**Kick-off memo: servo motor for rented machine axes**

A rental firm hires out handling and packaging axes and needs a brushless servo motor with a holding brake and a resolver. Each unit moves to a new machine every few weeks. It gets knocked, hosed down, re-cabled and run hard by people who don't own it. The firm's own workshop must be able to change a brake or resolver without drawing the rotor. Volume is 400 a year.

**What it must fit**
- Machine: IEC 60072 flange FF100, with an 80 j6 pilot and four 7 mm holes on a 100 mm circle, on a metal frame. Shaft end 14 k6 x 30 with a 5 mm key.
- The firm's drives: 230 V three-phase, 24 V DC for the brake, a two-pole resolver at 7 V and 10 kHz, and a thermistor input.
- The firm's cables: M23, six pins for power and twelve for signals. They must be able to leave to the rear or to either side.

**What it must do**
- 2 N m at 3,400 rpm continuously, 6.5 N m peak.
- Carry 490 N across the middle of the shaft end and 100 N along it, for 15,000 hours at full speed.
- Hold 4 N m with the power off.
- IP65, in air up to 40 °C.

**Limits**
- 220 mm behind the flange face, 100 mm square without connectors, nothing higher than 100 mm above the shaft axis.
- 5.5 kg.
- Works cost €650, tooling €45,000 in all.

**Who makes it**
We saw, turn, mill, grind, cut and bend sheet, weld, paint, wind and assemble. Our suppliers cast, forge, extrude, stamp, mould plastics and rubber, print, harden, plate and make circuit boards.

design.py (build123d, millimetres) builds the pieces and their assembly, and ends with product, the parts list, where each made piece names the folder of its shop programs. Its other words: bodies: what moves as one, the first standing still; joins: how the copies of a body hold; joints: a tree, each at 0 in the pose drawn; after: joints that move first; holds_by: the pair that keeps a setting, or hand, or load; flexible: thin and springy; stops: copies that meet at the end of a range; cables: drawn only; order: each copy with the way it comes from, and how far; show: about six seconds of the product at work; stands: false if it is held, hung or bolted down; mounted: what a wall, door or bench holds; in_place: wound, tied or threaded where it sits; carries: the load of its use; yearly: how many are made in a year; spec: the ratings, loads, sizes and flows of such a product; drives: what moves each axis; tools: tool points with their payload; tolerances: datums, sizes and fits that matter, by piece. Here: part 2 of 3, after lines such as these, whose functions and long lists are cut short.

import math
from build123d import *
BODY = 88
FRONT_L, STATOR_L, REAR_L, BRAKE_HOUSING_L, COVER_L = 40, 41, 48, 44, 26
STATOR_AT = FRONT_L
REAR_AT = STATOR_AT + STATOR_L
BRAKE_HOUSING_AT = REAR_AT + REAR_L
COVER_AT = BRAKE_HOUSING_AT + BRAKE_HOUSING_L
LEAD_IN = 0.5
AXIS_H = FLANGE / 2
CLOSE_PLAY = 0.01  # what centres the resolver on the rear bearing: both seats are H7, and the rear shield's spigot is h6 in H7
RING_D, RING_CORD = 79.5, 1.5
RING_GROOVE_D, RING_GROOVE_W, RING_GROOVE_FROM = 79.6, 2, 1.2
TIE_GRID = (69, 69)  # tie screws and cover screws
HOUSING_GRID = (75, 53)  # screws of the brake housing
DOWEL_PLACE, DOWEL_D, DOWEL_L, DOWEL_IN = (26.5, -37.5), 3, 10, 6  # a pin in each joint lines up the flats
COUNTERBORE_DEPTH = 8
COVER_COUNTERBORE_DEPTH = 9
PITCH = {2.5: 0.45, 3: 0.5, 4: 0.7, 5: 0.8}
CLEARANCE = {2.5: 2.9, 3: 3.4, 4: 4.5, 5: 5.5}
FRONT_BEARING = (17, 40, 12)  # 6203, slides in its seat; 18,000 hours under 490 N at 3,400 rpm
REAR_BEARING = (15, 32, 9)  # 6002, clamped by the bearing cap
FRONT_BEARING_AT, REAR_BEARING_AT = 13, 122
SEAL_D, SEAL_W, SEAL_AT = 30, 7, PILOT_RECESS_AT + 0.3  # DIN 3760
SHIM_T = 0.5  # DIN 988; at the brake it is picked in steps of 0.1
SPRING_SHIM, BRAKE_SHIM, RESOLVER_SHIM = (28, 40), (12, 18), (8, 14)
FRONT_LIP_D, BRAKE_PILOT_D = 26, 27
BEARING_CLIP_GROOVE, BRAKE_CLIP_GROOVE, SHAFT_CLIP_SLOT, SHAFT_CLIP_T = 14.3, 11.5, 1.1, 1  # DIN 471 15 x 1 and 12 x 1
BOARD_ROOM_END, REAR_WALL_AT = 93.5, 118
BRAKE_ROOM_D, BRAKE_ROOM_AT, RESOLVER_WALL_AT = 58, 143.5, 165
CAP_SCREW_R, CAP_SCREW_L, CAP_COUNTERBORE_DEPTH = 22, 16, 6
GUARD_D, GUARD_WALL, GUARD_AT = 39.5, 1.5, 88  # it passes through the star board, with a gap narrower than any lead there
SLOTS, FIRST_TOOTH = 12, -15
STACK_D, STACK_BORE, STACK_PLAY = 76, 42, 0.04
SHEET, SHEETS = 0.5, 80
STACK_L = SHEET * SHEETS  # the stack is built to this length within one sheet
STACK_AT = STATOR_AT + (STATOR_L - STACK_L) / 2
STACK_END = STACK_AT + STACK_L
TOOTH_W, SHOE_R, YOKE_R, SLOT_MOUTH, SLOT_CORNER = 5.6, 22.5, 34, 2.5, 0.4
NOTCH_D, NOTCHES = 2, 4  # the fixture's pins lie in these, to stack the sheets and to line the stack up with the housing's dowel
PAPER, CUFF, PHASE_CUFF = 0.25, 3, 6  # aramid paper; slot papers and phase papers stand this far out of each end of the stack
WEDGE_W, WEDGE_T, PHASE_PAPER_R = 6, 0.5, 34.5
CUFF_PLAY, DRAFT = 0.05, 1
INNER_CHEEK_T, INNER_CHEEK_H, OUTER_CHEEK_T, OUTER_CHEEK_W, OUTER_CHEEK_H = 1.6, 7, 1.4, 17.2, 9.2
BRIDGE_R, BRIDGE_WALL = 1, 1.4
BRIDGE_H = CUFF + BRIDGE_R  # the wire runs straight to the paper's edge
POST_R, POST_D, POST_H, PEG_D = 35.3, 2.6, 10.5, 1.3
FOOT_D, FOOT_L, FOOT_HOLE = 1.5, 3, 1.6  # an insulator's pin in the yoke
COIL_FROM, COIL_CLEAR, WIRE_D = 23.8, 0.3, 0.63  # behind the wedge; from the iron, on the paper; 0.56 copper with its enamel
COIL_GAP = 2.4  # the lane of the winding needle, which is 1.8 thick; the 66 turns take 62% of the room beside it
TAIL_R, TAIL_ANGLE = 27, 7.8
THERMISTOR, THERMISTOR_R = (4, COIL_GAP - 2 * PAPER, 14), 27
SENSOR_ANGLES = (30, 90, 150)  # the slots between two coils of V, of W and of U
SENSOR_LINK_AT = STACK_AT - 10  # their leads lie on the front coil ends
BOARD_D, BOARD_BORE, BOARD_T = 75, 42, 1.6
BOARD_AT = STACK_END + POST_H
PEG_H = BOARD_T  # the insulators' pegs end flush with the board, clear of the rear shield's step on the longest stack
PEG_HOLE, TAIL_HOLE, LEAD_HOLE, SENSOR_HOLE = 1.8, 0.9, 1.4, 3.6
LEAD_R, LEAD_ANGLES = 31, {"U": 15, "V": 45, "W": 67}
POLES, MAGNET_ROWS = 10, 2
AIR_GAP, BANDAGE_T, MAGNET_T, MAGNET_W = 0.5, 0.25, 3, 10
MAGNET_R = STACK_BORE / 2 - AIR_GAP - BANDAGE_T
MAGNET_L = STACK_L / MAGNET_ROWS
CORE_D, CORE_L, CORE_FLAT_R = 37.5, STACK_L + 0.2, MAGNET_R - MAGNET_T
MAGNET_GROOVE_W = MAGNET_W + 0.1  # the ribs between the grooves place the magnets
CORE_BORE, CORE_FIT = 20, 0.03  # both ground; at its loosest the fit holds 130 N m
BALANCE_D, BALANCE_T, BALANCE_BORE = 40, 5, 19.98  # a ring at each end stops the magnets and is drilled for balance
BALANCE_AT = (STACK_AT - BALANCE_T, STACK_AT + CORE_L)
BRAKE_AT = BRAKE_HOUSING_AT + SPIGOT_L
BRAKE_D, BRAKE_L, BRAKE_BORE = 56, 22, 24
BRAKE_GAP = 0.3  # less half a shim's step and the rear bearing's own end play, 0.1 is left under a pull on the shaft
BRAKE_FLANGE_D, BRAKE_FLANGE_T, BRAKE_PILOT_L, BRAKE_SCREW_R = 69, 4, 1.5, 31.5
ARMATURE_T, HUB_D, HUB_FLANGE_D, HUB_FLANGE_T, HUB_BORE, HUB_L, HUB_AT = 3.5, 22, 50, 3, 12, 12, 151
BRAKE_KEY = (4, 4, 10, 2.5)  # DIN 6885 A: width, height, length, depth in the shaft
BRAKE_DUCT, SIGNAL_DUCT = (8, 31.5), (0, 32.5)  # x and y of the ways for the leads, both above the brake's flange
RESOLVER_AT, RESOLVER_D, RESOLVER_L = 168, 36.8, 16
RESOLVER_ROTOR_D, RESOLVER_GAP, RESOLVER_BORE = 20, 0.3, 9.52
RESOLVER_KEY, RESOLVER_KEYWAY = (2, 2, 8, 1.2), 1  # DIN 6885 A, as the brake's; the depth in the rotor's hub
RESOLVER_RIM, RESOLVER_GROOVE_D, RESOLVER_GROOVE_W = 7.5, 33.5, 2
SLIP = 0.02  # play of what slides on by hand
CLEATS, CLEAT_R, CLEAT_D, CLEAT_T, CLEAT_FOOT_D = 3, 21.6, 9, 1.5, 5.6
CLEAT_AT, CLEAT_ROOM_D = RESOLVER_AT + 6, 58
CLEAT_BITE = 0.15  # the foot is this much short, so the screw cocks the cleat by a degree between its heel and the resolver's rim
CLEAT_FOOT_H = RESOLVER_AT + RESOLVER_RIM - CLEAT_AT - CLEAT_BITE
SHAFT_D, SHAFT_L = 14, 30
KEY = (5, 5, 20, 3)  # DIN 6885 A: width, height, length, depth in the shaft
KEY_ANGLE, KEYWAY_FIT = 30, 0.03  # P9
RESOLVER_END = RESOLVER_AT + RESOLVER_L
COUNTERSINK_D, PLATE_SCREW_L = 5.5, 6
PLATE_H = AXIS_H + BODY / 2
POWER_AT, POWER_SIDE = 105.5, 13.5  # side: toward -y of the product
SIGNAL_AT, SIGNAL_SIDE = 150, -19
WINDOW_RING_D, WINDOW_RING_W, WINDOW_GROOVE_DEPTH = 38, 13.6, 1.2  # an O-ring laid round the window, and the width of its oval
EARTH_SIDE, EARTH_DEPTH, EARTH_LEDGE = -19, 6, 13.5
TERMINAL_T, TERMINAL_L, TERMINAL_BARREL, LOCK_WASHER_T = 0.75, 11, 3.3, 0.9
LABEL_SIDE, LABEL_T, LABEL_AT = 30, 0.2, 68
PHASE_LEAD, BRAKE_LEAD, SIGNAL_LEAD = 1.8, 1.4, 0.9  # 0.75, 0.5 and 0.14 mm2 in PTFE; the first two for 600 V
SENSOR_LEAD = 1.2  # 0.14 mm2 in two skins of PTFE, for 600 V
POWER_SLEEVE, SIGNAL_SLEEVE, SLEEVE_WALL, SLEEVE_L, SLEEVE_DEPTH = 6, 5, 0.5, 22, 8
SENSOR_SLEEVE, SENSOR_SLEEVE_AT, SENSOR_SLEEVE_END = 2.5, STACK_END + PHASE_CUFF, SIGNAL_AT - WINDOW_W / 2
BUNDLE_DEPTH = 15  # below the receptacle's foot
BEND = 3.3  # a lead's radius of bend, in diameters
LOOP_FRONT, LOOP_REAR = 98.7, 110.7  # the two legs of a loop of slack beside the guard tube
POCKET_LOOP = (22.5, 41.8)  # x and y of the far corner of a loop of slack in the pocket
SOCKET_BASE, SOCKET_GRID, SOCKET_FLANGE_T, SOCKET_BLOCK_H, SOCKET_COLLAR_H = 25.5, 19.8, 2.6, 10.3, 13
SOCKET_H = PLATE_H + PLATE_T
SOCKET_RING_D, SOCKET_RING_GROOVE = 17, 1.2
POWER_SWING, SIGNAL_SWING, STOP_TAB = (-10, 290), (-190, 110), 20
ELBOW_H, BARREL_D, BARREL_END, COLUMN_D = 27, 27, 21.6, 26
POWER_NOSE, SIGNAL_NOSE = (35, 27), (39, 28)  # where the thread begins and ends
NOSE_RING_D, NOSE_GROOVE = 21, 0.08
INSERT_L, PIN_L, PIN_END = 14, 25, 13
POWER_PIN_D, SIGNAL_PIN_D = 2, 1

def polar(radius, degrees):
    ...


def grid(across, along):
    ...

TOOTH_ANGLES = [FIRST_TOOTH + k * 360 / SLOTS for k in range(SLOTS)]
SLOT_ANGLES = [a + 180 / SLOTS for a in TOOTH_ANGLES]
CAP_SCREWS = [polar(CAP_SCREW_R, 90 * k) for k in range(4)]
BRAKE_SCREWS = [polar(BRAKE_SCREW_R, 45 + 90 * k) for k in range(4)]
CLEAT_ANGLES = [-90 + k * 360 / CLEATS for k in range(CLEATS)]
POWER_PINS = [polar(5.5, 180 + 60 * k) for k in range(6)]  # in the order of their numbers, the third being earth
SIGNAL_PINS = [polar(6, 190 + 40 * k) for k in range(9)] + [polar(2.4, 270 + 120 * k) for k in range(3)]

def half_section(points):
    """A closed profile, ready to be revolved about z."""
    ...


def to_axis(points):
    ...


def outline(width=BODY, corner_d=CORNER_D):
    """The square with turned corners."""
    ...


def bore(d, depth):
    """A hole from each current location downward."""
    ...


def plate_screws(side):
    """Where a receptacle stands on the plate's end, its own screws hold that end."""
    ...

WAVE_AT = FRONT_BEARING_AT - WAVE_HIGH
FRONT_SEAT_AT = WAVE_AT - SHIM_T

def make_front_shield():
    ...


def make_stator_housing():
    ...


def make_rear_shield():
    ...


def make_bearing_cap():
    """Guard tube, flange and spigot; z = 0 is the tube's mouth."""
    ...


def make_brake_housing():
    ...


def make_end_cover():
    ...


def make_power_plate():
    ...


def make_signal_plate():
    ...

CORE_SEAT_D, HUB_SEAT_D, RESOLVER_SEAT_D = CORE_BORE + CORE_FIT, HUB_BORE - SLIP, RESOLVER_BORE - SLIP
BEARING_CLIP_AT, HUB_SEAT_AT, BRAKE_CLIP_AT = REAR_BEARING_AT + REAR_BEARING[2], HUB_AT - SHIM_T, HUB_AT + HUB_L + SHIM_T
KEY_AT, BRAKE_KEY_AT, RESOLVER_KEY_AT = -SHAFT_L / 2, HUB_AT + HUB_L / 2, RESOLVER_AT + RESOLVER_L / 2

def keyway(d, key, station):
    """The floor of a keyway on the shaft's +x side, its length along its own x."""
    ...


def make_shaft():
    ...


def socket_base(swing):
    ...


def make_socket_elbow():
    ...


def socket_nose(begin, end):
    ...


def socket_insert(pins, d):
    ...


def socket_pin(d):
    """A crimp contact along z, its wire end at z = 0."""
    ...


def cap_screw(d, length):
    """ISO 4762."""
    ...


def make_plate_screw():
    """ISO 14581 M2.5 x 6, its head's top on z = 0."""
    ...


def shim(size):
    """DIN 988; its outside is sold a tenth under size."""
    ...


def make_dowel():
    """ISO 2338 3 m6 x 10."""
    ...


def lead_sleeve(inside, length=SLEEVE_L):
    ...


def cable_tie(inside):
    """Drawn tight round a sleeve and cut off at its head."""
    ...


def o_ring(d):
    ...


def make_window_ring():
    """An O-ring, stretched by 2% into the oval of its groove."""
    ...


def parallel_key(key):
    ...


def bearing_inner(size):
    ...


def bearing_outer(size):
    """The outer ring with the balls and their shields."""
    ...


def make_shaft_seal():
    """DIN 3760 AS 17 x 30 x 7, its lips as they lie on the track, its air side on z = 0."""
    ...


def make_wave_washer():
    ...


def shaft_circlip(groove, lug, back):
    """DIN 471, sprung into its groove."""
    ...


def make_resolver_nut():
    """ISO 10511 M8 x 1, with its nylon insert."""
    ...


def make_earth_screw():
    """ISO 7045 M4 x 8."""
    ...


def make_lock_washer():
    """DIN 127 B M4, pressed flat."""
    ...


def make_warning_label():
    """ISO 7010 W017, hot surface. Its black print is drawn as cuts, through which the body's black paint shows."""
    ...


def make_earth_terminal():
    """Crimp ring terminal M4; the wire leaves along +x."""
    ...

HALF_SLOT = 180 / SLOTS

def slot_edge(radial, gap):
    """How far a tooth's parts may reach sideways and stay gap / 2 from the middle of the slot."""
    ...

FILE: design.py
def slot_outline():
    """The slot that follows the tooth on +x, as (x, y, corner radius). Its mouth runs on into the bore."""
    inside = STACK_BORE / 2 - 2
    half = [(inside, slot_edge(inside, SLOT_MOUTH), SLOT_CORNER), (SHOE_R, slot_edge(SHOE_R, SLOT_MOUTH), SLOT_CORNER), (SHOE_R, TOOTH_W / 2, SLOT_CORNER), (YOKE_R, TOOTH_W / 2, SLOT_CORNER)]
    other = [(*polar(math.hypot(x, y), 2 * HALF_SLOT - math.degrees(math.atan2(y, x))), r) for x, y, r in half]
    return [*half, (YOKE_R, slot_edge(YOKE_R, 0), SLOT_CORNER), *other[::-1]]


NOTCH_PLACES = [polar(STACK_D / 2, k * 360 / NOTCHES) for k in range(NOTCHES)]
FOOT_PLACES = [polar(POST_R, k * 360 / SLOTS) for k in range(SLOTS)]


def make_lamination():
    with BuildSketch() as slot:
        with BuildLine():
            FilletPolyline(*[p[:2] for p in slot_outline()], radius=SLOT_CORNER, close=True)
        make_face()
    with BuildPart() as lamination:
        with BuildSketch():
            Circle((STACK_D - STACK_PLAY) / 2)
            Circle(STACK_BORE / 2, mode=Mode.SUBTRACT)
            with PolarLocations(0, SLOTS):
                add(slot.sketch, mode=Mode.SUBTRACT)
            with Locations(*NOTCH_PLACES):
                Circle(NOTCH_D / 2, mode=Mode.SUBTRACT)
            with Locations(*FOOT_PLACES):
                Circle(FOOT_HOLE / 2, mode=Mode.SUBTRACT)
        extrude(amount=SHEET)
    return lamination.part


def slot_room(inset):
    """A slot behind its mouth, lying along +x, with its walls moved inward."""
    shoe, yoke, flank = SHOE_R + inset, YOKE_R - inset, TOOTH_W / 2 + inset
    corners = [(shoe, slot_edge(shoe, 0)), (shoe, flank), (yoke, flank), (yoke, slot_edge(yoke, 0))]
    half = [Vector(*p).rotate(Axis.Z, -HALF_SLOT) for p in corners]
    with BuildSketch() as room:
        with BuildLine():
            FilletPolyline(*half, *[Vector(p.X, -p.Y) for p in half[2:0:-1]], radius=SLOT_CORNER - inset, close=True)
        make_face()
    return room.sketch


def make_slot_paper():
    """One creased sheet lines a whole slot along +x, from shoe to shoe; z = 0 is the stack's middle."""
    with BuildPart() as paper:
        with BuildSketch():
            add(slot_room(0))
            add(slot_room(PAPER), mode=Mode.SUBTRACT)
            Rectangle(2 * TAIL_R, SLOT_MOUTH, mode=Mode.SUBTRACT)
        extrude(amount=STACK_L / 2 + CUFF, both=True)
    return paper.part


WEDGE_R = (SHOE_R + PAPER) / math.cos(math.radians(HALF_SLOT)) - SLOT_MOUTH / 2 * math.tan(math.radians(HALF_SLOT))


def make_slot_wedge():
    """It shuts the slot's mouth and laps both ends of the slot paper."""
    with BuildPart() as wedge:
        with Locations((WEDGE_R, 0, 0)):
            Box(WEDGE_T, WEDGE_W, STACK_L + 2 * CUFF, align=(Align.MIN, Align.CENTER, Align.CENTER))
    return wedge.part


def make_phase_paper():
    """A folded sheet in the needle's lane: its back lies on the wedge, and a leg on each coil."""
    back = WEDGE_R + WEDGE_T
    with BuildPart() as paper:
        with BuildSketch():
            for inset, mode in ((0, Mode.ADD), (PAPER, Mode.SUBTRACT)):
                with Locations((back + inset, 0)):
                    RectangleRounded(YOKE_R, COIL_GAP - 2 * inset, 2 * PAPER - inset, align=(Align.MIN, Align.CENTER), mode=mode)
            Rectangle(2 * PHASE_PAPER_R, 2 * COIL_GAP, mode=Mode.INTERSECT)
        extrude(amount=STACK_L / 2 + PHASE_CUFF, both=True)
    return paper.part


def bridge_hollow():
    """What is cored out under an insulator's bridge."""
    with BuildPart() as hollow:
        with BuildSketch(), Locations(((COIL_FROM + YOKE_R) / 2, 0)):
            RectangleRounded(YOKE_R - COIL_FROM - 1, TOOTH_W - 2 * BRIDGE_WALL, 0.6)
        extrude(amount=BRIDGE_H - BRIDGE_WALL, taper=DRAFT)
    return hollow.part


def make_tooth_insulator():
    """A cap on a tooth's end face, z = 0, between the cuffs of two slot papers. It carries the coil's end turns."""
    width, outer = TOOTH_W - 2 * CUFF_PLAY, YOKE_R + CUFF_PLAY
    with BuildPart() as insulator:
        with BuildSketch(Plane.YZ.offset(COIL_FROM - INNER_CHEEK_T / 2)) as bridge:
            Trapezoid(width, BRIDGE_H, 90 - DRAFT, align=(Align.CENTER, Align.MIN))
            fillet(bridge.vertices().group_by(Axis.Y)[-1], BRIDGE_R)
        extrude(amount=outer - COIL_FROM + (INNER_CHEEK_T + OUTER_CHEEK_T) / 2)
        with BuildSketch(), Locations((COIL_FROM, 0)):
            Rectangle(INNER_CHEEK_T, width, align=(Align.MAX, Align.CENTER))
        extrude(amount=INNER_CHEEK_H, taper=DRAFT)
        with BuildSketch(), Locations((outer, 0)):
            Rectangle(OUTER_CHEEK_T, OUTER_CHEEK_W, align=(Align.MIN, Align.CENTER))
        extrude(amount=OUTER_CHEEK_H, taper=DRAFT)
        with Locations((POST_R, 0, 0)):  # post and peg for the star board, and the pin in the yoke
            Cone(POST_D / 2, POST_D / 2 - 0.1, POST_H, align=(Align.CENTER, Align.CENTER, Align.MIN))
            Cone(FOOT_D / 2 - 0.1, FOOT_D / 2, FOOT_L, align=(Align.CENTER, Align.CENTER, Align.MAX))
        with Locations((POST_R, 0, POST_H)):
            Cone(PEG_D / 2, PEG_D / 2 - 0.1, PEG_H, align=(Align.CENTER, Align.CENTER, Align.MIN))
        add(bridge_hollow(), mode=Mode.SUBTRACT)
    return insulator.part


def make_coil():
    """66 turns on one tooth, the stack's middle at z = 0, with both tails to the star board."""
    # Odd coils are wound clockwise and even ones counter-clockwise; both are drawn as the same bundle
    half_w, half_l = TOOTH_W / 2 + COIL_CLEAR, STACK_L / 2 + BRIDGE_H
    with BuildPart() as coil:
        for radial in (COIL_FROM, YOKE_R - COIL_CLEAR):
            build = slot_edge(radial, COIL_GAP) - half_w
            with BuildSketch(Plane.YZ.offset(radial)):
                RectangleRounded(2 * (half_w + build), 2 * (half_l + build), BRIDGE_R + build)
        loft(ruled=True)
        with BuildSketch(Plane.YZ):
            RectangleRounded(2 * half_w, 2 * half_l, BRIDGE_R)
        extrude(amount=YOKE_R, mode=Mode.SUBTRACT)
        with BuildSketch(Plane.XY.offset(half_l + 1)), Locations(polar(TAIL_R, TAIL_ANGLE), polar(TAIL_R, -TAIL_ANGLE)):
            Circle(WIRE_D / 2)
        extrude(amount=POST_H + BOARD_T - BRIDGE_H)
    return coil.part


def make_thermistor():
    """One bead of the triple sensor in its two shrunk sleeves; its leads leave at z = 0."""
    with BuildPart() as sensor:
        Box(*THERMISTOR, align=(Align.CENTER, Align.CENTER, Align.MIN))
        chamfer(sensor.edges().filter_by(Axis.Y).group_by(Axis.Z)[-1], 0.8)
    return sensor.part


TAIL_ANGLES = [a + side * TAIL_ANGLE for a in TOOTH_ANGLES for side in (-1, 1)]


def make_star_board():
    with BuildPart() as board:
        with BuildSketch():
            Circle(BOARD_D / 2)
            Circle(BOARD_BORE / 2, mode=Mode.SUBTRACT)
            with PolarLocations(POST_R, SLOTS, FIRST_TOOTH):
                Circle(PEG_HOLE / 2, mode=Mode.SUBTRACT)
            with Locations(*[polar(TAIL_R, a) for a in TAIL_ANGLES]):
                Circle(TAIL_HOLE / 2, mode=Mode.SUBTRACT)
            with Locations(*[polar(LEAD_R, a) for a in LEAD_ANGLES.values()]):
                Circle(LEAD_HOLE / 2, mode=Mode.SUBTRACT)
            with Locations(SIGNAL_DUCT):  # for the thermistors' sleeve, 3 from the nearest copper
                Circle(SENSOR_HOLE / 2, mode=Mode.SUBTRACT)
        extrude(amount=BOARD_T)
    return board.part


# ---------------------------------------------------------------- rotor, brake and resolver


def make_rotor_core():
    r = CORE_BORE / 2
    with BuildPart() as core:
        with BuildSketch():
            Circle(CORE_D / 2)
            with PolarLocations(CORE_FLAT_R, POLES):
                Rectangle(MAGNET_T, MAGNET_GROOVE_W, align=(Align.MIN, Align.CENTER), mode=Mode.SUBTRACT)
        extrude(amount=CORE_L)
        revolve(to_axis([(r + LEAD_IN, 0), (r, LEAD_IN), (r, CORE_L)]), Axis.Z, mode=Mode.SUBTRACT)
    return core.part


BALANCE_RIM = [(BALANCE_D / 2 - LEAD_IN, 0), (BALANCE_D / 2, LEAD_IN), (BALANCE_D / 2, BALANCE_T)]
BALANCE_HOLE = [(BALANCE_BORE / 2 + LEAD_IN, 0), (BALANCE_BORE / 2, LEAD_IN), (BALANCE_BORE / 2, BALANCE_T)]


def make_balance_ring():
    # The balancing holes differ from rotor to rotor and aren't drawn; one of 3 x 3 on radius 16 takes out 2.9 g mm
    with BuildPart() as ring:
        revolve(half_section(BALANCE_RIM + BALANCE_HOLE[::-1]), Axis.Z)
    return ring.part


def make_magnet():
    with BuildPart() as magnet:
        with BuildSketch():
            Circle(MAGNET_R)
            with Locations((CORE_FLAT_R, 0)):
                Rectangle(2 * MAGNET_T, MAGNET_W, align=(Align.MIN, Align.CENTER), mode=Mode.INTERSECT)
        extrude(amount=MAGNET_L)
    return magnet.part


def make_bandage():
    with BuildPart() as bandage:
        with BuildSketch():
            Circle(MAGNET_R + BANDAGE_T)
            Circle(MAGNET_R, mode=Mode.SUBTRACT)
        extrude(amount=STACK_L)
    return bandage.part


def make_brake_field():
    """Yoke, coil and magnets, with a square flange and a pilot; it seats on z = 0."""
    r, inside, pilot = BRAKE_D / 2, BRAKE_BORE / 2, (BRAKE_PILOT_D - SLIP) / 2
    with BuildPart() as field:
        extrude(outline(BRAKE_D + 1, BRAKE_FLANGE_D), amount=BRAKE_FLANGE_T)
        poles = [(r, BRAKE_L), (r - 4, BRAKE_L), (r - 4, BRAKE_L - 1), (inside + 6, BRAKE_L - 1), (inside + 6, BRAKE_L)]
        revolve(to_axis([(pilot - 0.3, -BRAKE_PILOT_L), (pilot, 0.3 - BRAKE_PILOT_L), (pilot, 0), (r, 0), *poles]), Axis.Z)
        Hole(inside)
        with Locations(Plane.XY.offset(BRAKE_FLANGE_T)), Locations(*BRAKE_SCREWS):
            bore(CLEARANCE[3], BRAKE_FLANGE_T)
    return field.part


def make_brake_armature():
    """Keyed hub, flat spring and armature ring; z = 0 is the hub's front."""
    # Without current the ring lies on the poles; it is drawn released, in one with its hub
    face, flange = BRAKE_AT + BRAKE_L + BRAKE_GAP - HUB_AT, HUB_L - HUB_FLANGE_T
    with BuildPart() as armature:
        revolve(half_section([
            (HUB_BORE / 2 + 0.3, 0), (HUB_D / 2, 0), (HUB_D / 2, flange), (HUB_D / 2 + 8, flange), (HUB_D / 2 + 8, face + ARMATURE_T), (HUB_D / 2 + 3, face + ARMATURE_T),
            (HUB_D / 2 + 3, face), (BRAKE_D / 2, face), (BRAKE_D / 2, face + ARMATURE_T), (HUB_D / 2 + 10, face + ARMATURE_T), (HUB_D / 2 + 10, flange),
            (HUB_FLANGE_D / 2, flange), (HUB_FLANGE_D / 2, HUB_L), (HUB_BORE / 2, HUB_L), (HUB_BORE / 2, 0.3),
        ]), Axis.Z)
        Box(HUB_BORE / 2 + 1.8, BRAKE_KEY[0], HUB_L, align=(Align.MIN, Align.CENTER, Align.MIN), mode=Mode.SUBTRACT)
        with Locations(Plane.XY.offset(HUB_L)), PolarLocations(HUB_D / 2 + 9, 3, 60):
            bore(6, HUB_FLANGE_T)  # over the rivets
    return armature.part


def make_resolver_stator():
    r, inside, groove = (RESOLVER_D - SLIP) / 2, RESOLVER_ROTOR_D / 2 + RESOLVER_GAP, RESOLVER_GROOVE_D / 2
    with BuildPart() as stator:
        revolve(half_section([
            (inside, 0), (r - 0.3, 0), (r, 0.3), (r, RESOLVER_RIM), (groove, RESOLVER_RIM), (groove, RESOLVER_RIM + RESOLVER_GROOVE_W),
            (r, RESOLVER_RIM + RESOLVER_GROOVE_W), (r, RESOLVER_L), (inside, RESOLVER_L),
        ]), Axis.Z)
    return stator.part


def make_resolver_rotor():
    """Its sheets and windings sit on a keyed steel hub, which the nut clamps."""
    with BuildPart() as rotor:
        Cylinder(RESOLVER_ROTOR_D / 2, RESOLVER_L, align=(Align.CENTER, Align.CENTER, Align.MIN))
        Hole(RESOLVER_BORE / 2)
        chamfer(rotor.edges().filter_by(GeomType.CIRCLE), 0.3)
        Box(RESOLVER_BORE / 2 + RESOLVER_KEYWAY, RESOLVER_KEY[0], RESOLVER_L, align=(Align.MIN, Align.CENTER, Align.MIN), mode=Mode.SUBTRACT)
    return rotor.part


def make_resolver_cleat():
    with BuildPart() as cleat:
        revolve(to_axis([(CLEAT_FOOT_D / 2, 0), (CLEAT_FOOT_D / 2, CLEAT_FOOT_H), (CLEAT_D / 2, CLEAT_FOOT_H), (CLEAT_D / 2, CLEAT_FOOT_H + CLEAT_T)]), Axis.Z)
        Hole(CLEARANCE[3] / 2)
    return cleat.part


# ---------------------------------------------------------------- places


def at(station, turn=0):
    """The place of a round piece on the motor's axis, turned up from the near side."""
    return Location(Plane(origin=(-station, 0, AXIS_H), x_dir=(0, -1, 0), z_dir=(-1, 0, 0))) * Rot(0, 0, turn)


def spot(x, y, station):
    return [-station, -x, AXIS_H + y]


POWER = Pos(-POWER_AT, -POWER_SIDE, SOCKET_H)
SIGNAL = Pos(-SIGNAL_AT, -SIGNAL_SIDE, SOCKET_H)
EARTH = Pos(-POWER_AT, -EARTH_SIDE, AXIS_H + BODY / 2 - EARTH_DEPTH) * Rot(0, 0, -90)
IN_BARREL = Pos(0, 0, ELBOW_H) * Rot(0, -90, 0)  # z toward the nose, x up
RING_AT = RING_GROOVE_FROM + RING_GROOVE_W / 2

# ---------------------------------------------------------------- wiring

POWER_WAY = (POWER, "power elbow", POWER_PINS, 0.35)  # the last: how the bundle lies, as a share of the pins' pattern
SIGNAL_WAY = (SIGNAL, "signal elbow", SIGNAL_PINS, 0.3)


def round_axis(radius, degrees, station):
    return spot(*polar(radius, degrees), station)


def wire(d, colour, corners, swivel=None):
    """A wire along its corners, each of them rounded."""
    points = [Vector(*p) for p in corners]
    ways = [(b - a).normalized() for a, b in zip(points, points[1:])]
    through = [(points[0], ways[0])]
    for corner, before, after in zip(points[1:], ways, ways[1:]):
        reach = BEND * d * math.tan(math.radians(before.get_angle(after)) / 2)
        through += [(corner - before * reach, before), (corner + after * reach, after)]
    through.append((points[-1], ways[-1]))
    return {"d": d, "finish": f"{colour} plastic", "through": [[swivel if p.Z > SOCKET_H + SOCKET_COLLAR_H else "stator", list(p), list(w)] for p, w in through]}


def lead(d, colour, corners, way, pin):
    """A lead along its corners, up through a receptacle's sleeve and on to the tail of the pin with this number."""
    # Each has a loop of 50 or more, to be crimped outside and to twist with the elbow; the loops lie outside the guard tube or in the blind pocket
    socket, swivel, pins, gathered = way
    y, z = pins[pin - 1]
    rise = socket.position + Vector(z, y) * gathered
    return wire(d, colour, [*corners, rise - Vector(0, 0, BUNDLE_DEPTH), rise + Vector(0, 0, ELBOW_H + z), socket.position + Vector(-PIN_END, y, ELBOW_H + z)], swivel)


def hairpin(radius, angles, out, back):
    """Corners of a loop beside the guard tube: through the angles at one station, and back at another."""
    return [round_axis(radius, a, out) for a in angles] + [round_axis(radius, a, back) for a in angles[::-1]]


def phase_lead(phase, radius, colour, pin):
    start = LEAD_ANGLES[phase]
    rise = [round_axis(LEAD_R, start, station) for station in (BOARD_AT + BOARD_T, LOOP_FRONT)]
    loop = hairpin(radius, (30, 0, -30), LOOP_FRONT, LOOP_REAR)
    return lead(PHASE_LEAD, colour, rise + (loop if start > 60 else loop[1:]), POWER_WAY, pin)


def earth_lead(pin):
    """It passes over the thermistors' sleeve and dips through the window."""
    x, y = EARTH_SIDE + TERMINAL_L, BODY / 2 - EARTH_DEPTH + TERMINAL_BARREL / 2
    corners = [spot(x, y, POWER_AT), spot(4.5, y, POWER_AT - 2), spot(4.5, 23, LOOP_FRONT), *hairpin(24, (115, 150), LOOP_FRONT, LOOP_REAR), spot(5, 23, LOOP_REAR - 2)]
    return lead(PHASE_LEAD, "green", corners, POWER_WAY, pin)


def brake_lead(side, colour, pin):
    """It leaves the top of the field unit, passes over its flange and goes forward through the wall."""
    layer = side * BRAKE_LEAD / 2
    x, y, start = BRAKE_DUCT[0] + layer, BRAKE_DUCT[1] + 0.5, BRAKE_ROOM_AT - 2.5
    out, back = REAR_WALL_AT - 3.5 - layer, POWER_AT - 3 + layer
    through_wall = [spot(x, math.sqrt((BRAKE_D / 2) ** 2 - x**2), start), spot(x, y, start), spot(x, y, out)]
    loop = hairpin(28.5, (100, 135 - 2 * layer), out, back)[:-1]
    corners = [*through_wall, *loop, spot(-4, 27, back + 3), spot(7, 27, POWER_AT + 1.5 + layer)]
    return lead(BRAKE_LEAD, colour, corners, POWER_WAY, pin)


def pocket_loop(station, layer):
    """Corners of a loop in the signal pocket, from the duct toward the near side and back along the top."""
    x, y = POCKET_LOOP[0] + layer, POCKET_LOOP[1] + layer
    return [spot(x, SIGNAL_DUCT[1] - layer, station), spot(x, y, station), spot(SIGNAL_DUCT[0] + 6, y, station)]


def over_coil_ends(start, end):
    """Corners from one slot to another over the front coil ends; each place is (radius, degrees)."""
    middle = [(a + b) / 2 for a, b in zip(start, end)]
    return [round_axis(*start, STACK_AT), *[round_axis(*p, SENSOR_LINK_AT) for p in (start, middle, end)]]


def thermistor_link(start, end):
    return wire(SENSOR_LEAD, "white", [*over_coil_ends(start, end), round_axis(*end, STACK_AT)])


def thermistor_lead(side, pin):
    """From an outer bead to the top slot, back inside its phase paper, and on in the sleeve to the pocket."""
    layer, station = side * SENSOR_LEAD / 2, SENSOR_SLEEVE_END + 4.2
    x, y = SIGNAL_DUCT[0], SIGNAL_DUCT[1] - layer
    corners = [*over_coil_ends((THERMISTOR_R + 1, SENSOR_ANGLES[1 - side]), (y, SENSOR_ANGLES[1])), spot(x, y, station), *pocket_loop(station, layer)]
    return lead(SENSOR_LEAD, "white", corners, SIGNAL_WAY, pin)


def resolver_lead(k, colour, pin):
    """The six leave the stator side by side, and share the duct past the brake."""
    layer, side = k // 3 - 0.5, k % 3 - 1
    x, y, start, station = SIGNAL_DUCT[0] + side, SIGNAL_DUCT[1] - layer, RESOLVER_END - 2 - layer, SIGNAL_AT + 1.5 + side
    corners = [spot(x, RESOLVER_D / 2, start), spot(x, y, start), spot(x, y, station), *pocket_loop(station, layer)]
    return lead(SIGNAL_LEAD, colour, corners, SIGNAL_WAY, pin)


if __name__ == "__main__":
    lamination, insulator, coil, magnet = make_lamination(), make_tooth_insulator(), make_coil(), make_magnet()
    elbow, cleat, plate_screw, dowel = make_socket_elbow(), make_resolver_cleat(), make_plate_screw(), make_dowel()
    spigot_ring, window_ring, base_ring, nose_ring = o_ring(RING_D), make_window_ring(), o_ring(SOCKET_RING_D), o_ring(NOSE_RING_D)
    slot_paper, slot_wedge, phase_paper, thermistor = make_slot_paper(), make_slot_wedge(), make_phase_paper(), make_thermistor()
    brake_shim, balance_ring = shim(BRAKE_SHIM), make_balance_ring()
    tie_screw, housing_screw, cover_screw = cap_screw(5, 90), cap_screw(5, 45), cap_screw(4, 25)
    brake_screw, bearing_screw, socket_screw = cap_screw(3, 10), cap_screw(3, CAP_SCREW_L), cap_screw(2.5, 10)
    power_pin, signal_pin = socket_pin(POWER_PIN_D), socket_pin(SIGNAL_PIN_D)
    assembly = Compound(children=[
        at(0) * make_front_shield(),  # Front shield-1
        at(STATOR_AT) * make_stator_housing(),  # Stator housing-1
        at(REAR_AT) * make_rear_shield(),  # Rear shield-1
        at(BRAKE_HOUSING_AT) * make_brake_housing(),  # Brake housing-1
        at(COVER_AT) * make_end_cover(),  # End cover-1
        Pos(-LABEL_AT, 0, PLATE_H) * Rot(0, 0, -90) * make_warning_label(),  # Warning label-1
        *[at(station) * spigot_ring for station in (STATOR_AT - RING_AT, REAR_AT + RING_AT, BRAKE_HOUSING_AT + RING_AT, COVER_AT + RING_AT)],  # Spigot O-ring
        *[at(station - DOWEL_IN) * Pos(*DOWEL_PLACE) * dowel for station in (STATOR_AT, REAR_AT, BRAKE_HOUSING_AT, COVER_AT)],  # Dowel
        *[at(BRAKE_HOUSING_AT - COUNTERBORE_DEPTH) * Pos(*p) * tie_screw for p in grid(*TIE_GRID)],  # Tie screw
        *[at(COVER_AT - COUNTERBORE_DEPTH) * Pos(*p) * housing_screw for p in grid(*HOUSING_GRID)],  # Housing screw
        *[at(COVER_AT + COVER_L - COVER_COUNTERBORE_DEPTH) * Pos(*p) * cover_screw for p in grid(*TIE_GRID)],  # Cover screw
        *[at(STACK_AT + k * SHEET, FIRST_TOOTH) * lamination for k in range(SHEETS)],  # Lamination
        *[end * insulator for a in TOOTH_ANGLES for end in (at(STACK_AT, a) * Rot(180, 0, 0), at(STACK_END, a))],  # Tooth insulator
        *[at(STACK_AT + STACK_L / 2, a) * coil for a in TOOTH_ANGLES],  # Coil
        *[at(STACK_AT + STACK_L / 2, a) * slot_paper for a in SLOT_ANGLES],  # Slot paper
        *[at(STACK_AT + STACK_L / 2, a) * slot_wedge for a in SLOT_ANGLES],  # Slot wedge
        *[at(STACK_AT + STACK_L / 2, a) * phase_paper for a in SLOT_ANGLES],  # Phase paper
        *[at(STACK_AT, a) * Pos(THERMISTOR_R, 0) * thermistor for a in SENSOR_ANGLES],  # Thermistor
        at(SENSOR_SLEEVE_AT) * Pos(*SIGNAL_DUCT) * lead_sleeve(SENSOR_SLEEVE, SENSOR_SLEEVE_END - SENSOR_SLEEVE_AT),  # Sensor lead sleeve-1
        at(BOARD_AT) * make_star_board(),  # Star board-1
        at(0, KEY_ANGLE) * make_shaft(),  # Shaft-1
        at(0, KEY_ANGLE) * Location(keyway(SHAFT_D, KEY, KEY_AT)) * parallel_key(KEY),  # Output key-1
        at(STACK_AT, KEY_ANGLE) * make_rotor_core(),  # Rotor core-1
        *[at(station) * balance_ring for station in BALANCE_AT],  # Balance ring
        *[at(STACK_AT + row * MAGNET_L, KEY_ANGLE + k * 360 / POLES) * magnet for row in range(MAGNET_ROWS) for k in range(POLES)],  # Magnet
        at(STACK_AT) * make_bandage(),  # Bandage-1
        at(SEAL_AT) * make_shaft_seal(),  # Shaft seal-1
        at(FRONT_SEAT_AT) * shim(SPRING_SHIM),  # Spring shim-1
        at(WAVE_AT) * make_wave_washer(),  # Wave washer-1
        at(FRONT_BEARING_AT) * bearing_inner(FRONT_BEARING),  # Front bearing inner ring-1
        at(FRONT_BEARING_AT) * bearing_outer(FRONT_BEARING),  # Front bearing outer ring-1
        at(REAR_BEARING_AT) * bearing_inner(REAR_BEARING),  # Rear bearing inner ring-1
        at(REAR_BEARING_AT) * bearing_outer(REAR_BEARING),  # Rear bearing outer ring-1
        at(GUARD_AT) * make_bearing_cap(),  # Bearing cap-1
        *[at(BRAKE_AT - CAP_COUNTERBORE_DEPTH) * Pos(*p) * bearing_screw for p in CAP_SCREWS],  # Bearing screw
        at(BEARING_CLIP_AT) * shaft_circlip(BEARING_CLIP_GROOVE, 3.6, 2.2),  # Bearing circlip-1
        at(BRAKE_AT) * make_brake_field(),  # Brake field-1
        at(HUB_AT, KEY_ANGLE) * make_brake_armature(),  # Brake armature-1
        at(0, KEY_ANGLE) * Location(keyway(HUB_SEAT_D, BRAKE_KEY, BRAKE_KEY_AT)) * parallel_key(BRAKE_KEY),  # Brake key-1
        *[at(station) * brake_shim for station in (HUB_SEAT_AT, HUB_AT + HUB_L)],  # Brake shim
        at(BRAKE_CLIP_AT) * shaft_circlip(BRAKE_CLIP_GROOVE, 3.3, 1.8),  # Brake circlip-1
        *[at(BRAKE_AT + BRAKE_FLANGE_T) * Pos(*p) * brake_screw for p in BRAKE_SCREWS],  # Brake screw
        at(RESOLVER_AT) * make_resolver_stator(),  # Resolver stator-1
        at(RESOLVER_AT, KEY_ANGLE) * make_resolver_rotor(),  # Resolver rotor-1
        at(0, KEY_ANGLE) * Location(keyway(RESOLVER_SEAT_D, RESOLVER_KEY, RESOLVER_KEY_AT)) * parallel_key(RESOLVER_KEY),  # Resolver key-1
        at(RESOLVER_END) * shim(RESOLVER_SHIM),  # Resolver shim-1
        at(RESOLVER_END + SHIM_T) * make_resolver_nut(),  # Resolver nut-1
        *[at(CLEAT_AT + CLEAT_BITE, a) * Pos(CLEAT_R, 0) * cleat for a in CLEAT_ANGLES],  # Resolver cleat

        *[at(RESOLVER_AT + RESOLVER_RIM + CLEAT_T, a) * Pos(CLEAT_R, 0) * brake_screw for a in CLEAT_ANGLES],  # Cleat screw
        EARTH * make_earth_terminal(),  # Earth terminal-1
        EARTH * Pos(0, 0, TERMINAL_T) * make_lock_washer(),  # Earth lock washer-1
        EARTH * Pos(0, 0, TERMINAL_T + LOCK_WASHER_T) * make_earth_screw(),  # Earth screw-1
        POWER * Pos(0, 0, -SLEEVE_DEPTH) * lead_sleeve(POWER_SLEEVE),  # Power lead sleeve-1
        POWER * Pos(0, 0, -SLEEVE_DEPTH) * cable_tie(POWER_SLEEVE),  # Power cable tie-1
        SIGNAL * Pos(0, 0, -SLEEVE_DEPTH) * lead_sleeve(SIGNAL_SLEEVE),  # Signal lead sleeve-1
        SIGNAL * Pos(0, 0, -SLEEVE_DEPTH) * Rot(0, 0, 180) * cable_tie(SIGNAL_SLEEVE),  # Signal cable tie-1
        *[Pos(-station, 0, PLATE_H - WINDOW_GROOVE_DEPTH / 2) * window_ring for station in (POWER_AT, SIGNAL_AT)],  # Window O-ring
        Pos(-POWER_AT, 0, PLATE_H) * make_power_plate(),  # Power plate-1
        Pos(-SIGNAL_AT, 0, PLATE_H) * make_signal_plate(),  # Signal plate-1
        *[Pos(x - station, y, SOCKET_H) * plate_screw for station, side in ((POWER_AT, POWER_SIDE), (SIGNAL_AT, SIGNAL_SIDE)) for x, y in plate_screws(side)],  # Plate screw
        *[socket * Pos(0, 0, SOCKET_RING_GROOVE / 2) * base_ring for socket in (POWER, SIGNAL)],  # Base O-ring
        *[socket * Pos(x, y, SOCKET_FLANGE_T) * socket_screw for socket in (POWER, SIGNAL) for x, y in grid(SOCKET_GRID, SOCKET_GRID)],  # Socket screw
        POWER * socket_base(POWER_SWING),  # Power socket base-1
        POWER * elbow,  # Power socket elbow-1
        POWER * socket_nose(*POWER_NOSE),  # Power socket nose-1
        POWER * socket_insert(POWER_PINS, POWER_PIN_D),  # Power socket insert-1
        *[POWER * IN_BARREL * Pos(z, y, PIN_END) * power_pin for y, z in POWER_PINS],  # Power pin
        SIGNAL * socket_base(SIGNAL_SWING),  # Signal socket base-1
        SIGNAL * elbow,  # Signal socket elbow-1
        SIGNAL * socket_nose(*SIGNAL_NOSE),  # Signal socket nose-1
        SIGNAL * socket_insert(SIGNAL_PINS, SIGNAL_PIN_D),  # Signal socket insert-1
        *[SIGNAL * IN_BARREL * Pos(z, y, PIN_END) * signal_pin for y, z in SIGNAL_PINS],  # Signal pin
        *[socket * IN_BARREL * Pos(0, 0, end - 1) * nose_ring for socket, end in ((POWER, POWER_NOSE[1]), (SIGNAL, SIGNAL_NOSE[1]))],  # Nose O-ring
    ])


def copies(name, last, first=1):
    return [f"{name}-{k}" for k in range(first, last + 1)]


def put(names, way, travel):
    return {"put": [names] if isinstance(names, str) else names, "from": list(way), "travel": travel}


def outward(degrees):
    x, y = polar(1, degrees)
    return [0, -x, y]


def shim_piece(size, grams):
    return {"bought": f"shim ring {size[0]} x {size[1]} x {SHIM_T}, steel, DIN 988", "material": "steel", "finish": "bright steel", "grams": grams}


def paper_piece(bought, grams):
    return {"bought": bought, "material": "aramid paper", "finish": "#efe6c8 plastic", "grams": grams}


def socket_pieces(kind, bought):
    return {
        f"{kind} socket base": {"bought": bought, "material": "zinc", "finish": BLACK, "grams": 24},
        f"{kind} socket elbow": {"bought": bought, "material": "zinc", "finish": BLACK, "grams": 62},
        f"{kind} socket nose": {"bought": bought, "material": "zinc", "finish": "nickel", "grams": 16},
        f"{kind} socket insert": {"bought": bought, "material": "PA6-GF30 V0", "finish": "grey plastic", "grams": 5},
    }


def socket_steps(kind, pins, first_ring, plate_screw_copies):
    """Sleeve, O-ring, plate and receptacle go over the leads."""
    # The contacts are crimped to the leads and clipped in through the elbow's cap; here they come with the receptacle
    # The receptacle's screws slide in under the elbow, which is then swung aside for a ball-end key; that swing isn't listed
    return [
        put(f"{kind} lead sleeve-1", UP, 12),
        {"put": [f"{kind} cable tie-1"], "in_place": "tied"},
        put(f"Window O-ring-{first_ring}", UP, 20),
        put(f"{kind} plate-1", UP, 20),
        put(plate_screw_copies, UP, 15),
        put(f"Base O-ring-{first_ring}", UP, 20),
        put([f"{kind} socket {part}-1" for part in ("base", "elbow", "nose", "insert")] + copies(f"{kind} pin", pins), UP, 45),
        *[{"put": [f"Socket screw-{4 * first_ring - 3 + k}"], "path": [[0, 0, 10.3], [0, y, 0]]} for k, (_, y) in enumerate(grid(0, 16))],
        put(f"Nose O-ring-{first_ring}", REAR, 16),
    ]


BLACK = "#202022 paint"
FRONT, REAR, UP = (1, 0, 0), (-1, 0, 0), (0, 0, 1)
POWER_SOCKET = "M23 angled rotatable power receptacle connector, 6 pins, 630 V 28 A, friction swivel"
SIGNAL_SOCKET = "M23 angled rotatable signal receptacle connector, 12 pins, 160 V 7 A, friction swivel"
BRAKE = "permanent-magnet holding brake 4.5 N m, 24 V 11 W, bore 12, 56 x 29"
RESOLVER = "frameless resolver size 15, 2 poles, 7 V 10 kHz, ratio 0.5"
CABLE_TIE = {"bought": "high-temperature cable tie 2.5 x 100, PA46, 150 C", "material": "PA46 nylon", "finish": "white plastic", "grams": 0.1}
LAMINATIONS, INSULATORS, COILS = copies("Lamination", SHEETS), copies("Tooth insulator", 2 * SLOTS), copies("Coil", SLOTS)
MAGNETS = copies("Magnet", POLES * MAGNET_ROWS)
SLOT_PAPERS, WEDGES, PHASE_PAPERS = copies("Slot paper", SLOTS), copies("Slot wedge", SLOTS), copies("Phase paper", SLOTS)
THERMISTORS, BALANCE_RINGS = copies("Thermistor", len(SENSOR_ANGLES)), copies("Balance ring", 2)
RPM = 3400
SEAT_H7, SPIGOT_H6, RUN_OUT = [-CLOSE_PLAY, 0.025 - CLOSE_PLAY], [CLOSE_PLAY - 0.022, CLOSE_PLAY], 0.02  # about the sizes as drawn

product = {
    "name": "Brushless servo motor with brake and resolver, 88 mm frame",
    "yearly": 400,
    "pieces": {
        "Front shield": {"folder": "front_shield", "material": "aluminium 6061-T6", "finish": BLACK},
        "Stator housing": {"folder": "stator_housing", "material": "aluminium 6063-T6", "finish": BLACK},
        "Rear shield": {"folder": "rear_shield", "material": "aluminium 6063-T6", "finish": BLACK},
        "Brake housing": {"folder": "brake_housing", "material": "aluminium 6063-T6", "finish": BLACK},
        "End cover": {"folder": "end_cover", "material": "aluminium 6061-T6", "finish": BLACK},
        "Power plate": {"folder": "power_plate", "material": "aluminium 5052-H32", "finish": BLACK},
        "Signal plate": {"folder": "signal_plate", "material": "aluminium 5052-H32", "finish": BLACK},
        "Shaft": {"folder": "shaft", "material": "steel C45", "finish": "bright steel"},
        "Rotor core": {"folder": "rotor_core", "material": "steel C45", "finish": "steel"},
        "Balance ring": {"folder": "balance_ring", "material": "brass C360", "finish": "brass"},
        "Bearing cap": {"folder": "bearing_cap", "material": "aluminium 6061-T6", "finish": "aluminium"},
        "Lamination": {"folder": "lamination", "material": "electrical steel M400-50A", "finish": "grey steel"},
        "Tooth insulator": {"folder": "tooth_insulator", "material": "PBT-GF30 V0", "finish": "#e6dfc8 plastic"},
        "Star board": {"folder": "star_board", "material": "FR4", "finish": "green"},
        "Resolver cleat": {"folder": "resolver_cleat", "material": "free-cutting steel 11SMnPb30", "finish": "zinc steel"},
        "Coil": {"bought": "enamelled copper winding wire 0.56, grade 2, class H, 66 turns", "material": "copper", "finish": "copper", "grams": 18},
        "Slot paper": paper_piece(f"aramid slot liner {PAPER}, class H, from a roll {STACK_L + 2 * CUFF:g} wide", 0.5),
        "Slot wedge": paper_piece(f"aramid slot wedge strip {WEDGE_W} x {WEDGE_T}, class H", 0.15),
        "Phase paper": paper_piece(f"aramid phase separator {PAPER}, class H, from a roll {STACK_L + 2 * PHASE_CUFF:g} wide", 0.3),
        "Thermistor": {
            "bought": "triple PTC thermistor 130 C, DIN 44082, flat slot beads in double sleeves, reinforced insulation 4 kV",
            "material": "ceramic in epoxy", "finish": "blue plastic", "grams": 0.3,
        },
        "Magnet": {"bought": "neodymium loaf magnet N38SH 10 x 3 x 20", "material": "neodymium", "finish": "nickel", "grams": 4.2},
        "Bandage": {"bought": "glass tape 0.08 with epoxy, 3 layers", "material": "glass fibre tape", "finish": "#c9b878 plastic", "grams": 2.4},
        # Both bearings are 2Z C3, greased for life
        "Front bearing inner ring": {"bought": "BEARING 6203"},
        "Front bearing outer ring": {"bought": "BEARING 6203"},
        "Rear bearing inner ring": {"bought": "BEARING 6002"},
        "Rear bearing outer ring": {"bought": "BEARING 6002"},
        "Shaft seal": {"bought": "rotary shaft seal 17 x 30 x 7, type AS, FKM", "material": "rubber FKM", "finish": "black rubber", "grams": 8.5},
        "Wave washer": {"bought": "wave spring washer for bearing 6203, 39.6 x 33.2 x 0.5, 70 N", "material": "spring steel", "finish": "bright steel", "grams": 1.4, "flexible": True},
        "Spring shim": shim_piece(SPRING_SHIM, 2.5),
        "Brake shim": shim_piece(BRAKE_SHIM, 0.5),
        "Resolver shim": shim_piece(RESOLVER_SHIM, 0.4),
        "Bearing circlip": {"bought": "shaft circlip DIN 471 15 x 1, groove 14.3 x 1.1", "material": "spring steel", "finish": "blackened spring steel", "grams": 0.7},
        "Brake circlip": {"bought": "shaft circlip DIN 471 12 x 1, groove 11.5 x 1.1", "material": "spring steel", "finish": "blackened spring steel", "grams": 0.5},
        "Output key": {"bought": "parallel key DIN6885 A 5 x 5 x 20, steel C45", "material": "steel C45", "finish": "bright steel", "grams": 3.7},
        "Brake key": {"bought": "parallel key DIN6885 A 4 x 4 x 10, steel C45", "material": "steel C45", "finish": "bright steel", "grams": 1.2},
        "Resolver key": {"bought": "parallel key DIN6885 A 2 x 2 x 8, steel C45", "material": "steel C45", "finish": "bright steel", "grams": 0.2},
        "Brake field": {"bought": BRAKE, "material": "mild steel S235", "finish": "zinc steel", "grams": 330},
        "Brake armature": {"bought": BRAKE, "material": "mild steel S235", "finish": "grey steel", "grams": 105},
        "Resolver stator": {"bought": RESOLVER, "material": "laminated silicon steel", "finish": "steel", "grams": 62},
        "Resolver rotor": {"bought": RESOLVER, "material": "laminated silicon steel", "finish": "copper", "grams": 26},
        "Resolver nut": {"bought": "ISO10511 M8x1"},
        **socket_pieces("Power", POWER_SOCKET),
        **socket_pieces("Signal", SIGNAL_SOCKET),
        "Power pin": {"bought": POWER_SOCKET, "material": "brass", "finish": "gold", "grams": 0.7},
        "Signal pin": {"bought": SIGNAL_SOCKET, "material": "brass", "finish": "gold", "grams": 0.2},
        "Spigot O-ring": {"bought": f"ORING {RING_D}x{RING_CORD}", "material": "rubber FKM"},
        "Window O-ring": {"bought": f"FKM O-ring {WINDOW_RING_D} x {RING_CORD}, laid in an oval groove", "material": "rubber FKM", "finish": "black rubber", "grams": 0.3},
        "Base O-ring": {"bought": f"ORING {SOCKET_RING_D}x{RING_CORD}", "material": "rubber FKM"},
        "Nose O-ring": {"bought": f"ORING {NOSE_RING_D}x{RING_CORD}", "material": "rubber FKM"},
        "Dowel": {"bought": f"ISO2338 {DOWEL_D}x{DOWEL_L}"},
        "Power lead sleeve": {"bought": f"glass-silicone cable sleeve {POWER_SLEEVE} x {SLEEVE_WALL}, class H", "material": "silicone", "finish": "#b5482f rubber", "grams": 0.3},
        "Signal lead sleeve": {"bought": f"glass-silicone cable sleeve {SIGNAL_SLEEVE} x {SLEEVE_WALL}, class H", "material": "silicone", "finish": "#b5482f rubber", "grams": 0.2},
        "Sensor lead sleeve": {"bought": f"coated glass cable sleeve {SENSOR_SLEEVE} x {SLEEVE_WALL}, class F, 4 kV", "material": "glass fibre braid", "finish": "#d9b44a plastic", "grams": 0.4},
        "Power cable tie": CABLE_TIE,
        "Signal cable tie": CABLE_TIE,
        # All screws but the earth screw are set with medium threadlocker, which isn't listed as a join
        "Tie screw": {"bought": "ISO4762 M5x90"},
        "Housing screw": {"bought": "ISO4762 M5x45"},
        "Cover screw": {"bought": "ISO4762 M4x25", "finish": BLACK},
        "Bearing screw": {"bought": f"ISO4762 M3x{CAP_SCREW_L}"},
        "Brake screw": {"bought": "ISO4762 M3x10"},
        "Cleat screw": {"bought": "ISO4762 M3x10"},
        "Socket screw": {"bought": "ISO4762 M2.5x10", "finish": BLACK},
        "Plate screw": {
            "bought": "hexalobular countersunk screw ISO 14581 M2.5 x 6", "material": "steel", "finish": BLACK, "grams": 0.3,
            "threads": [{"male": True, "d": 2.5, "pitch": PITCH[2.5], "from": [0, 0, -1.5], "to": [0, 0, -PLATE_SCREW_L]}],
        },
        "Earth screw": {"bought": "ISO7045 M4x8"},
        "Earth lock washer": {"bought": "spring lock washer M4, DIN 127 B, 4.1 x 7.6 x 0.9", "material": "zinc steel", "finish": "zinc steel", "grams": 0.2},
        "Earth terminal": {"bought": "crimp ring terminal M4, 0.5-1.5 mm2", "material": "copper, tinned", "finish": "tin", "grams": 0.6},
        "Warning label": {
            "bought": f"hot-surface warning label ISO 7010 W017, triangle {LABEL_SIDE}, polyester, self-adhesive, 150 C",
            "material": "polyester", "finish": "yellow plastic", "grams": 0.1,
        },
    },
    "bodies": {
        "stator": ["Front shield-1"],
        "rotor": [
            "Shaft-1", "Output key-1", "Rotor core-1", *BALANCE_RINGS, *MAGNETS, "Bandage-1", "Front bearing inner ring-1", "Rear bearing inner ring-1", "Bearing circlip-1",
            "Brake key-1", "Brake armature-1", *copies("Brake shim", 2), "Brake circlip-1", "Resolver key-1", "Resolver rotor-1", "Resolver shim-1", "Resolver nut-1",
        ],
        "power elbow": ["Power socket elbow-1", "Power socket nose-1", "Power socket insert-1", *copies("Power pin", len(POWER_PINS)), "Nose O-ring-1"],
        "signal elbow": ["Signal socket elbow-1", "Signal socket nose-1", "Signal socket insert-1", *copies("Signal pin", len(SIGNAL_PINS)), "Nose O-ring-2"],
    },
    "joins": [
        *[[a, b, "glue"] for a, b in zip(LAMINATIONS, LAMINATIONS[1:])],  # bonding varnish, baked under pressure
        *[[name, "Stator housing-1", "glue"] for name in LAMINATIONS],  # epoxy, cured at 130 C, so that the housing grips the stack at any working heat
        *[[name, LAMINATIONS[-(k % 2)], "glue"] for k, name in enumerate(INSULATORS)],  # impregnating resin
        *[[COILS[k // 2], name, "glue"] for k, name in enumerate(INSULATORS)],
        *[[name, LAMINATIONS[0], "glue"] for name in SLOT_PAPERS],
        *[[name, other, "glue"] for name, coil, wedge in zip(PHASE_PAPERS, COILS, WEDGES) for other in (coil, wedge)],
        *[[name, PHASE_PAPERS[SLOT_ANGLES.index(a)], "glue"] for name, a in zip(THERMISTORS, SENSOR_ANGLES)],
        ["Sensor lead sleeve-1", "Star board-1", "glue"],
        ["Warning label-1", "Stator housing-1", "glue"],  # its own adhesive
        *[[name, "Star board-1", "solder"] for name in COILS],
        *[[f"{kind} cable tie-1", f"{kind} lead sleeve-1", "tie"] for kind in ("Power", "Signal")],
        *[[dowel, f"{section}-1", "press"] for dowel, section in zip(copies("Dowel", 4), ("Front shield", "Stator housing", "Rear shield", "Brake housing"))],
        *[[name, "Shaft-1", "press"] for name in ("Rotor core-1", *BALANCE_RINGS)],  # shrunk on at 300 C, before the magnets; press is the nearest word
        *[[name, "Rotor core-1", "glue"] for name in MAGNETS],
        *[["Bandage-1", name, "glue"] for name in MAGNETS],
        ["Front bearing inner ring-1", "Shaft-1", "press"],
        ["Rear bearing inner ring-1", "Shaft-1", "press"],
        ["Shaft seal-1", "Front shield-1", "press"],  # its rubber rim is sold 0.2 over size and drawn as fitted
        ["Output key-1", "Shaft-1", "press"],
        ["Brake key-1", "Shaft-1", "press"],
        ["Resolver key-1", "Shaft-1", "press"],
        # The circlips are sprung into their grooves with pliers; snap is the nearest word
        ["Bearing circlip-1", "Shaft-1", "snap"],
        ["Brake circlip-1", "Shaft-1", "snap"],
    ],
    "joints": [
        {"name": "shaft", "type": "hinge", "on": "stator", "moves": "rotor", "at": spot(0, 0, FRONT_BEARING_AT), "axis": FRONT},
        {
            "name": "power swivel", "type": "hinge", "on": "stator", "moves": "power elbow", "at": POWER.position, "axis": UP, "range": POWER_SWING,
            "holds_by": ["Power socket base-1", "Power socket elbow-1"],
        },
        {
            "name": "signal swivel", "type": "hinge", "on": "stator", "moves": "signal elbow", "at": SIGNAL.position, "axis": UP, "range": SIGNAL_SWING,
            "after": {"power swivel": 180}, "holds_by": ["Signal socket base-1", "Signal socket elbow-1"],  # the two noses would meet
        },
    ],
    "stops": [
        *[{"joint": "power swivel", "at": end, "between": ["Power socket elbow-1", "Power socket base-1"]} for end in POWER_SWING],
        *[{"joint": "signal swivel", "at": end, "between": ["Signal socket elbow-1", "Signal socket base-1"]} for end in SIGNAL_SWING],
    ],
    # 0.83 N m/A: 2.4 A rated, 8.5 A peak; 50 V a thousand rpm, so 170 V at full speed
    "drives": [{"joint": "shaft", "by": ["Coil-1", "Magnet-1"], "rated": 2.0, "peak": 6.5, "speed": RPM * 6, "brake": True}],
    "tools": [{"on": "Shaft-1", "at": spot(0, 0, KEY_AT), "payload_kg": 50}],
    # Supply, all from the drive's cabinet, behind its fuses and its current limit:
    #   3 x 230 V PWM, 2.4 A, 8.5 A peak: power pins 1, 2 and 6 -> 0.75 mm2 leads U, V, W -> star board -> four coils a phase -> star point
    #   protective earth: power pin 3 -> ring terminal under an M4 screw of its own in the rear shield -> bare joint faces -> the other sections and the plates
    #   24 V DC, 0.46 A, from the drive's brake output: power pins 4 (plus) and 5 -> brake coil
    #   7 V 10 kHz, 50 mA, from the drive's resolver input: excitation on signal pins 7 and 10, cosine on 1 and 2, sine on 11 and 12
    #   thermistor input, 2.5 V: signal pins 8 and 9 -> three PTC beads in series, one in each phase; any of them trips the drive at 130 C.
    #     Beads and leads have two skins of their own, and from the slots to the pocket a phase paper or the sleeve lies between them and the mains
    #   The stop circuit is the drive's: it takes away the phase and brake currents, and the brake closes.
    "cables": [
        phase_lead("U", 32.5, "black", 1), phase_lead("V", 29.5, "blue", 2), phase_lead("W", 26.5, "brown", 6), earth_lead(3),
        brake_lead(1, "red", 4), brake_lead(-1, "black", 5),
        thermistor_lead(1, 8), thermistor_lead(-1, 9),
        thermistor_link((THERMISTOR_R - 1, SENSOR_ANGLES[0]), (THERMISTOR_R - 1, SENSOR_ANGLES[1])),
        thermistor_link((THERMISTOR_R + 1, SENSOR_ANGLES[1]), (THERMISTOR_R - 1, SENSOR_ANGLES[2])),
        *[resolver_lead(k, colour, pin) for k, (colour, pin) in enumerate([("orange", 7), ("grey", 10), ("red", 1), ("black", 2), ("yellow", 11), ("blue", 12)])],
    ],
    "order": [
        {"put": ["Front shield-1"]},
        put("Dowel-1", REAR, 10),
        put("Spring shim-1", REAR, 40),
        put("Wave washer-1", REAR, 40),
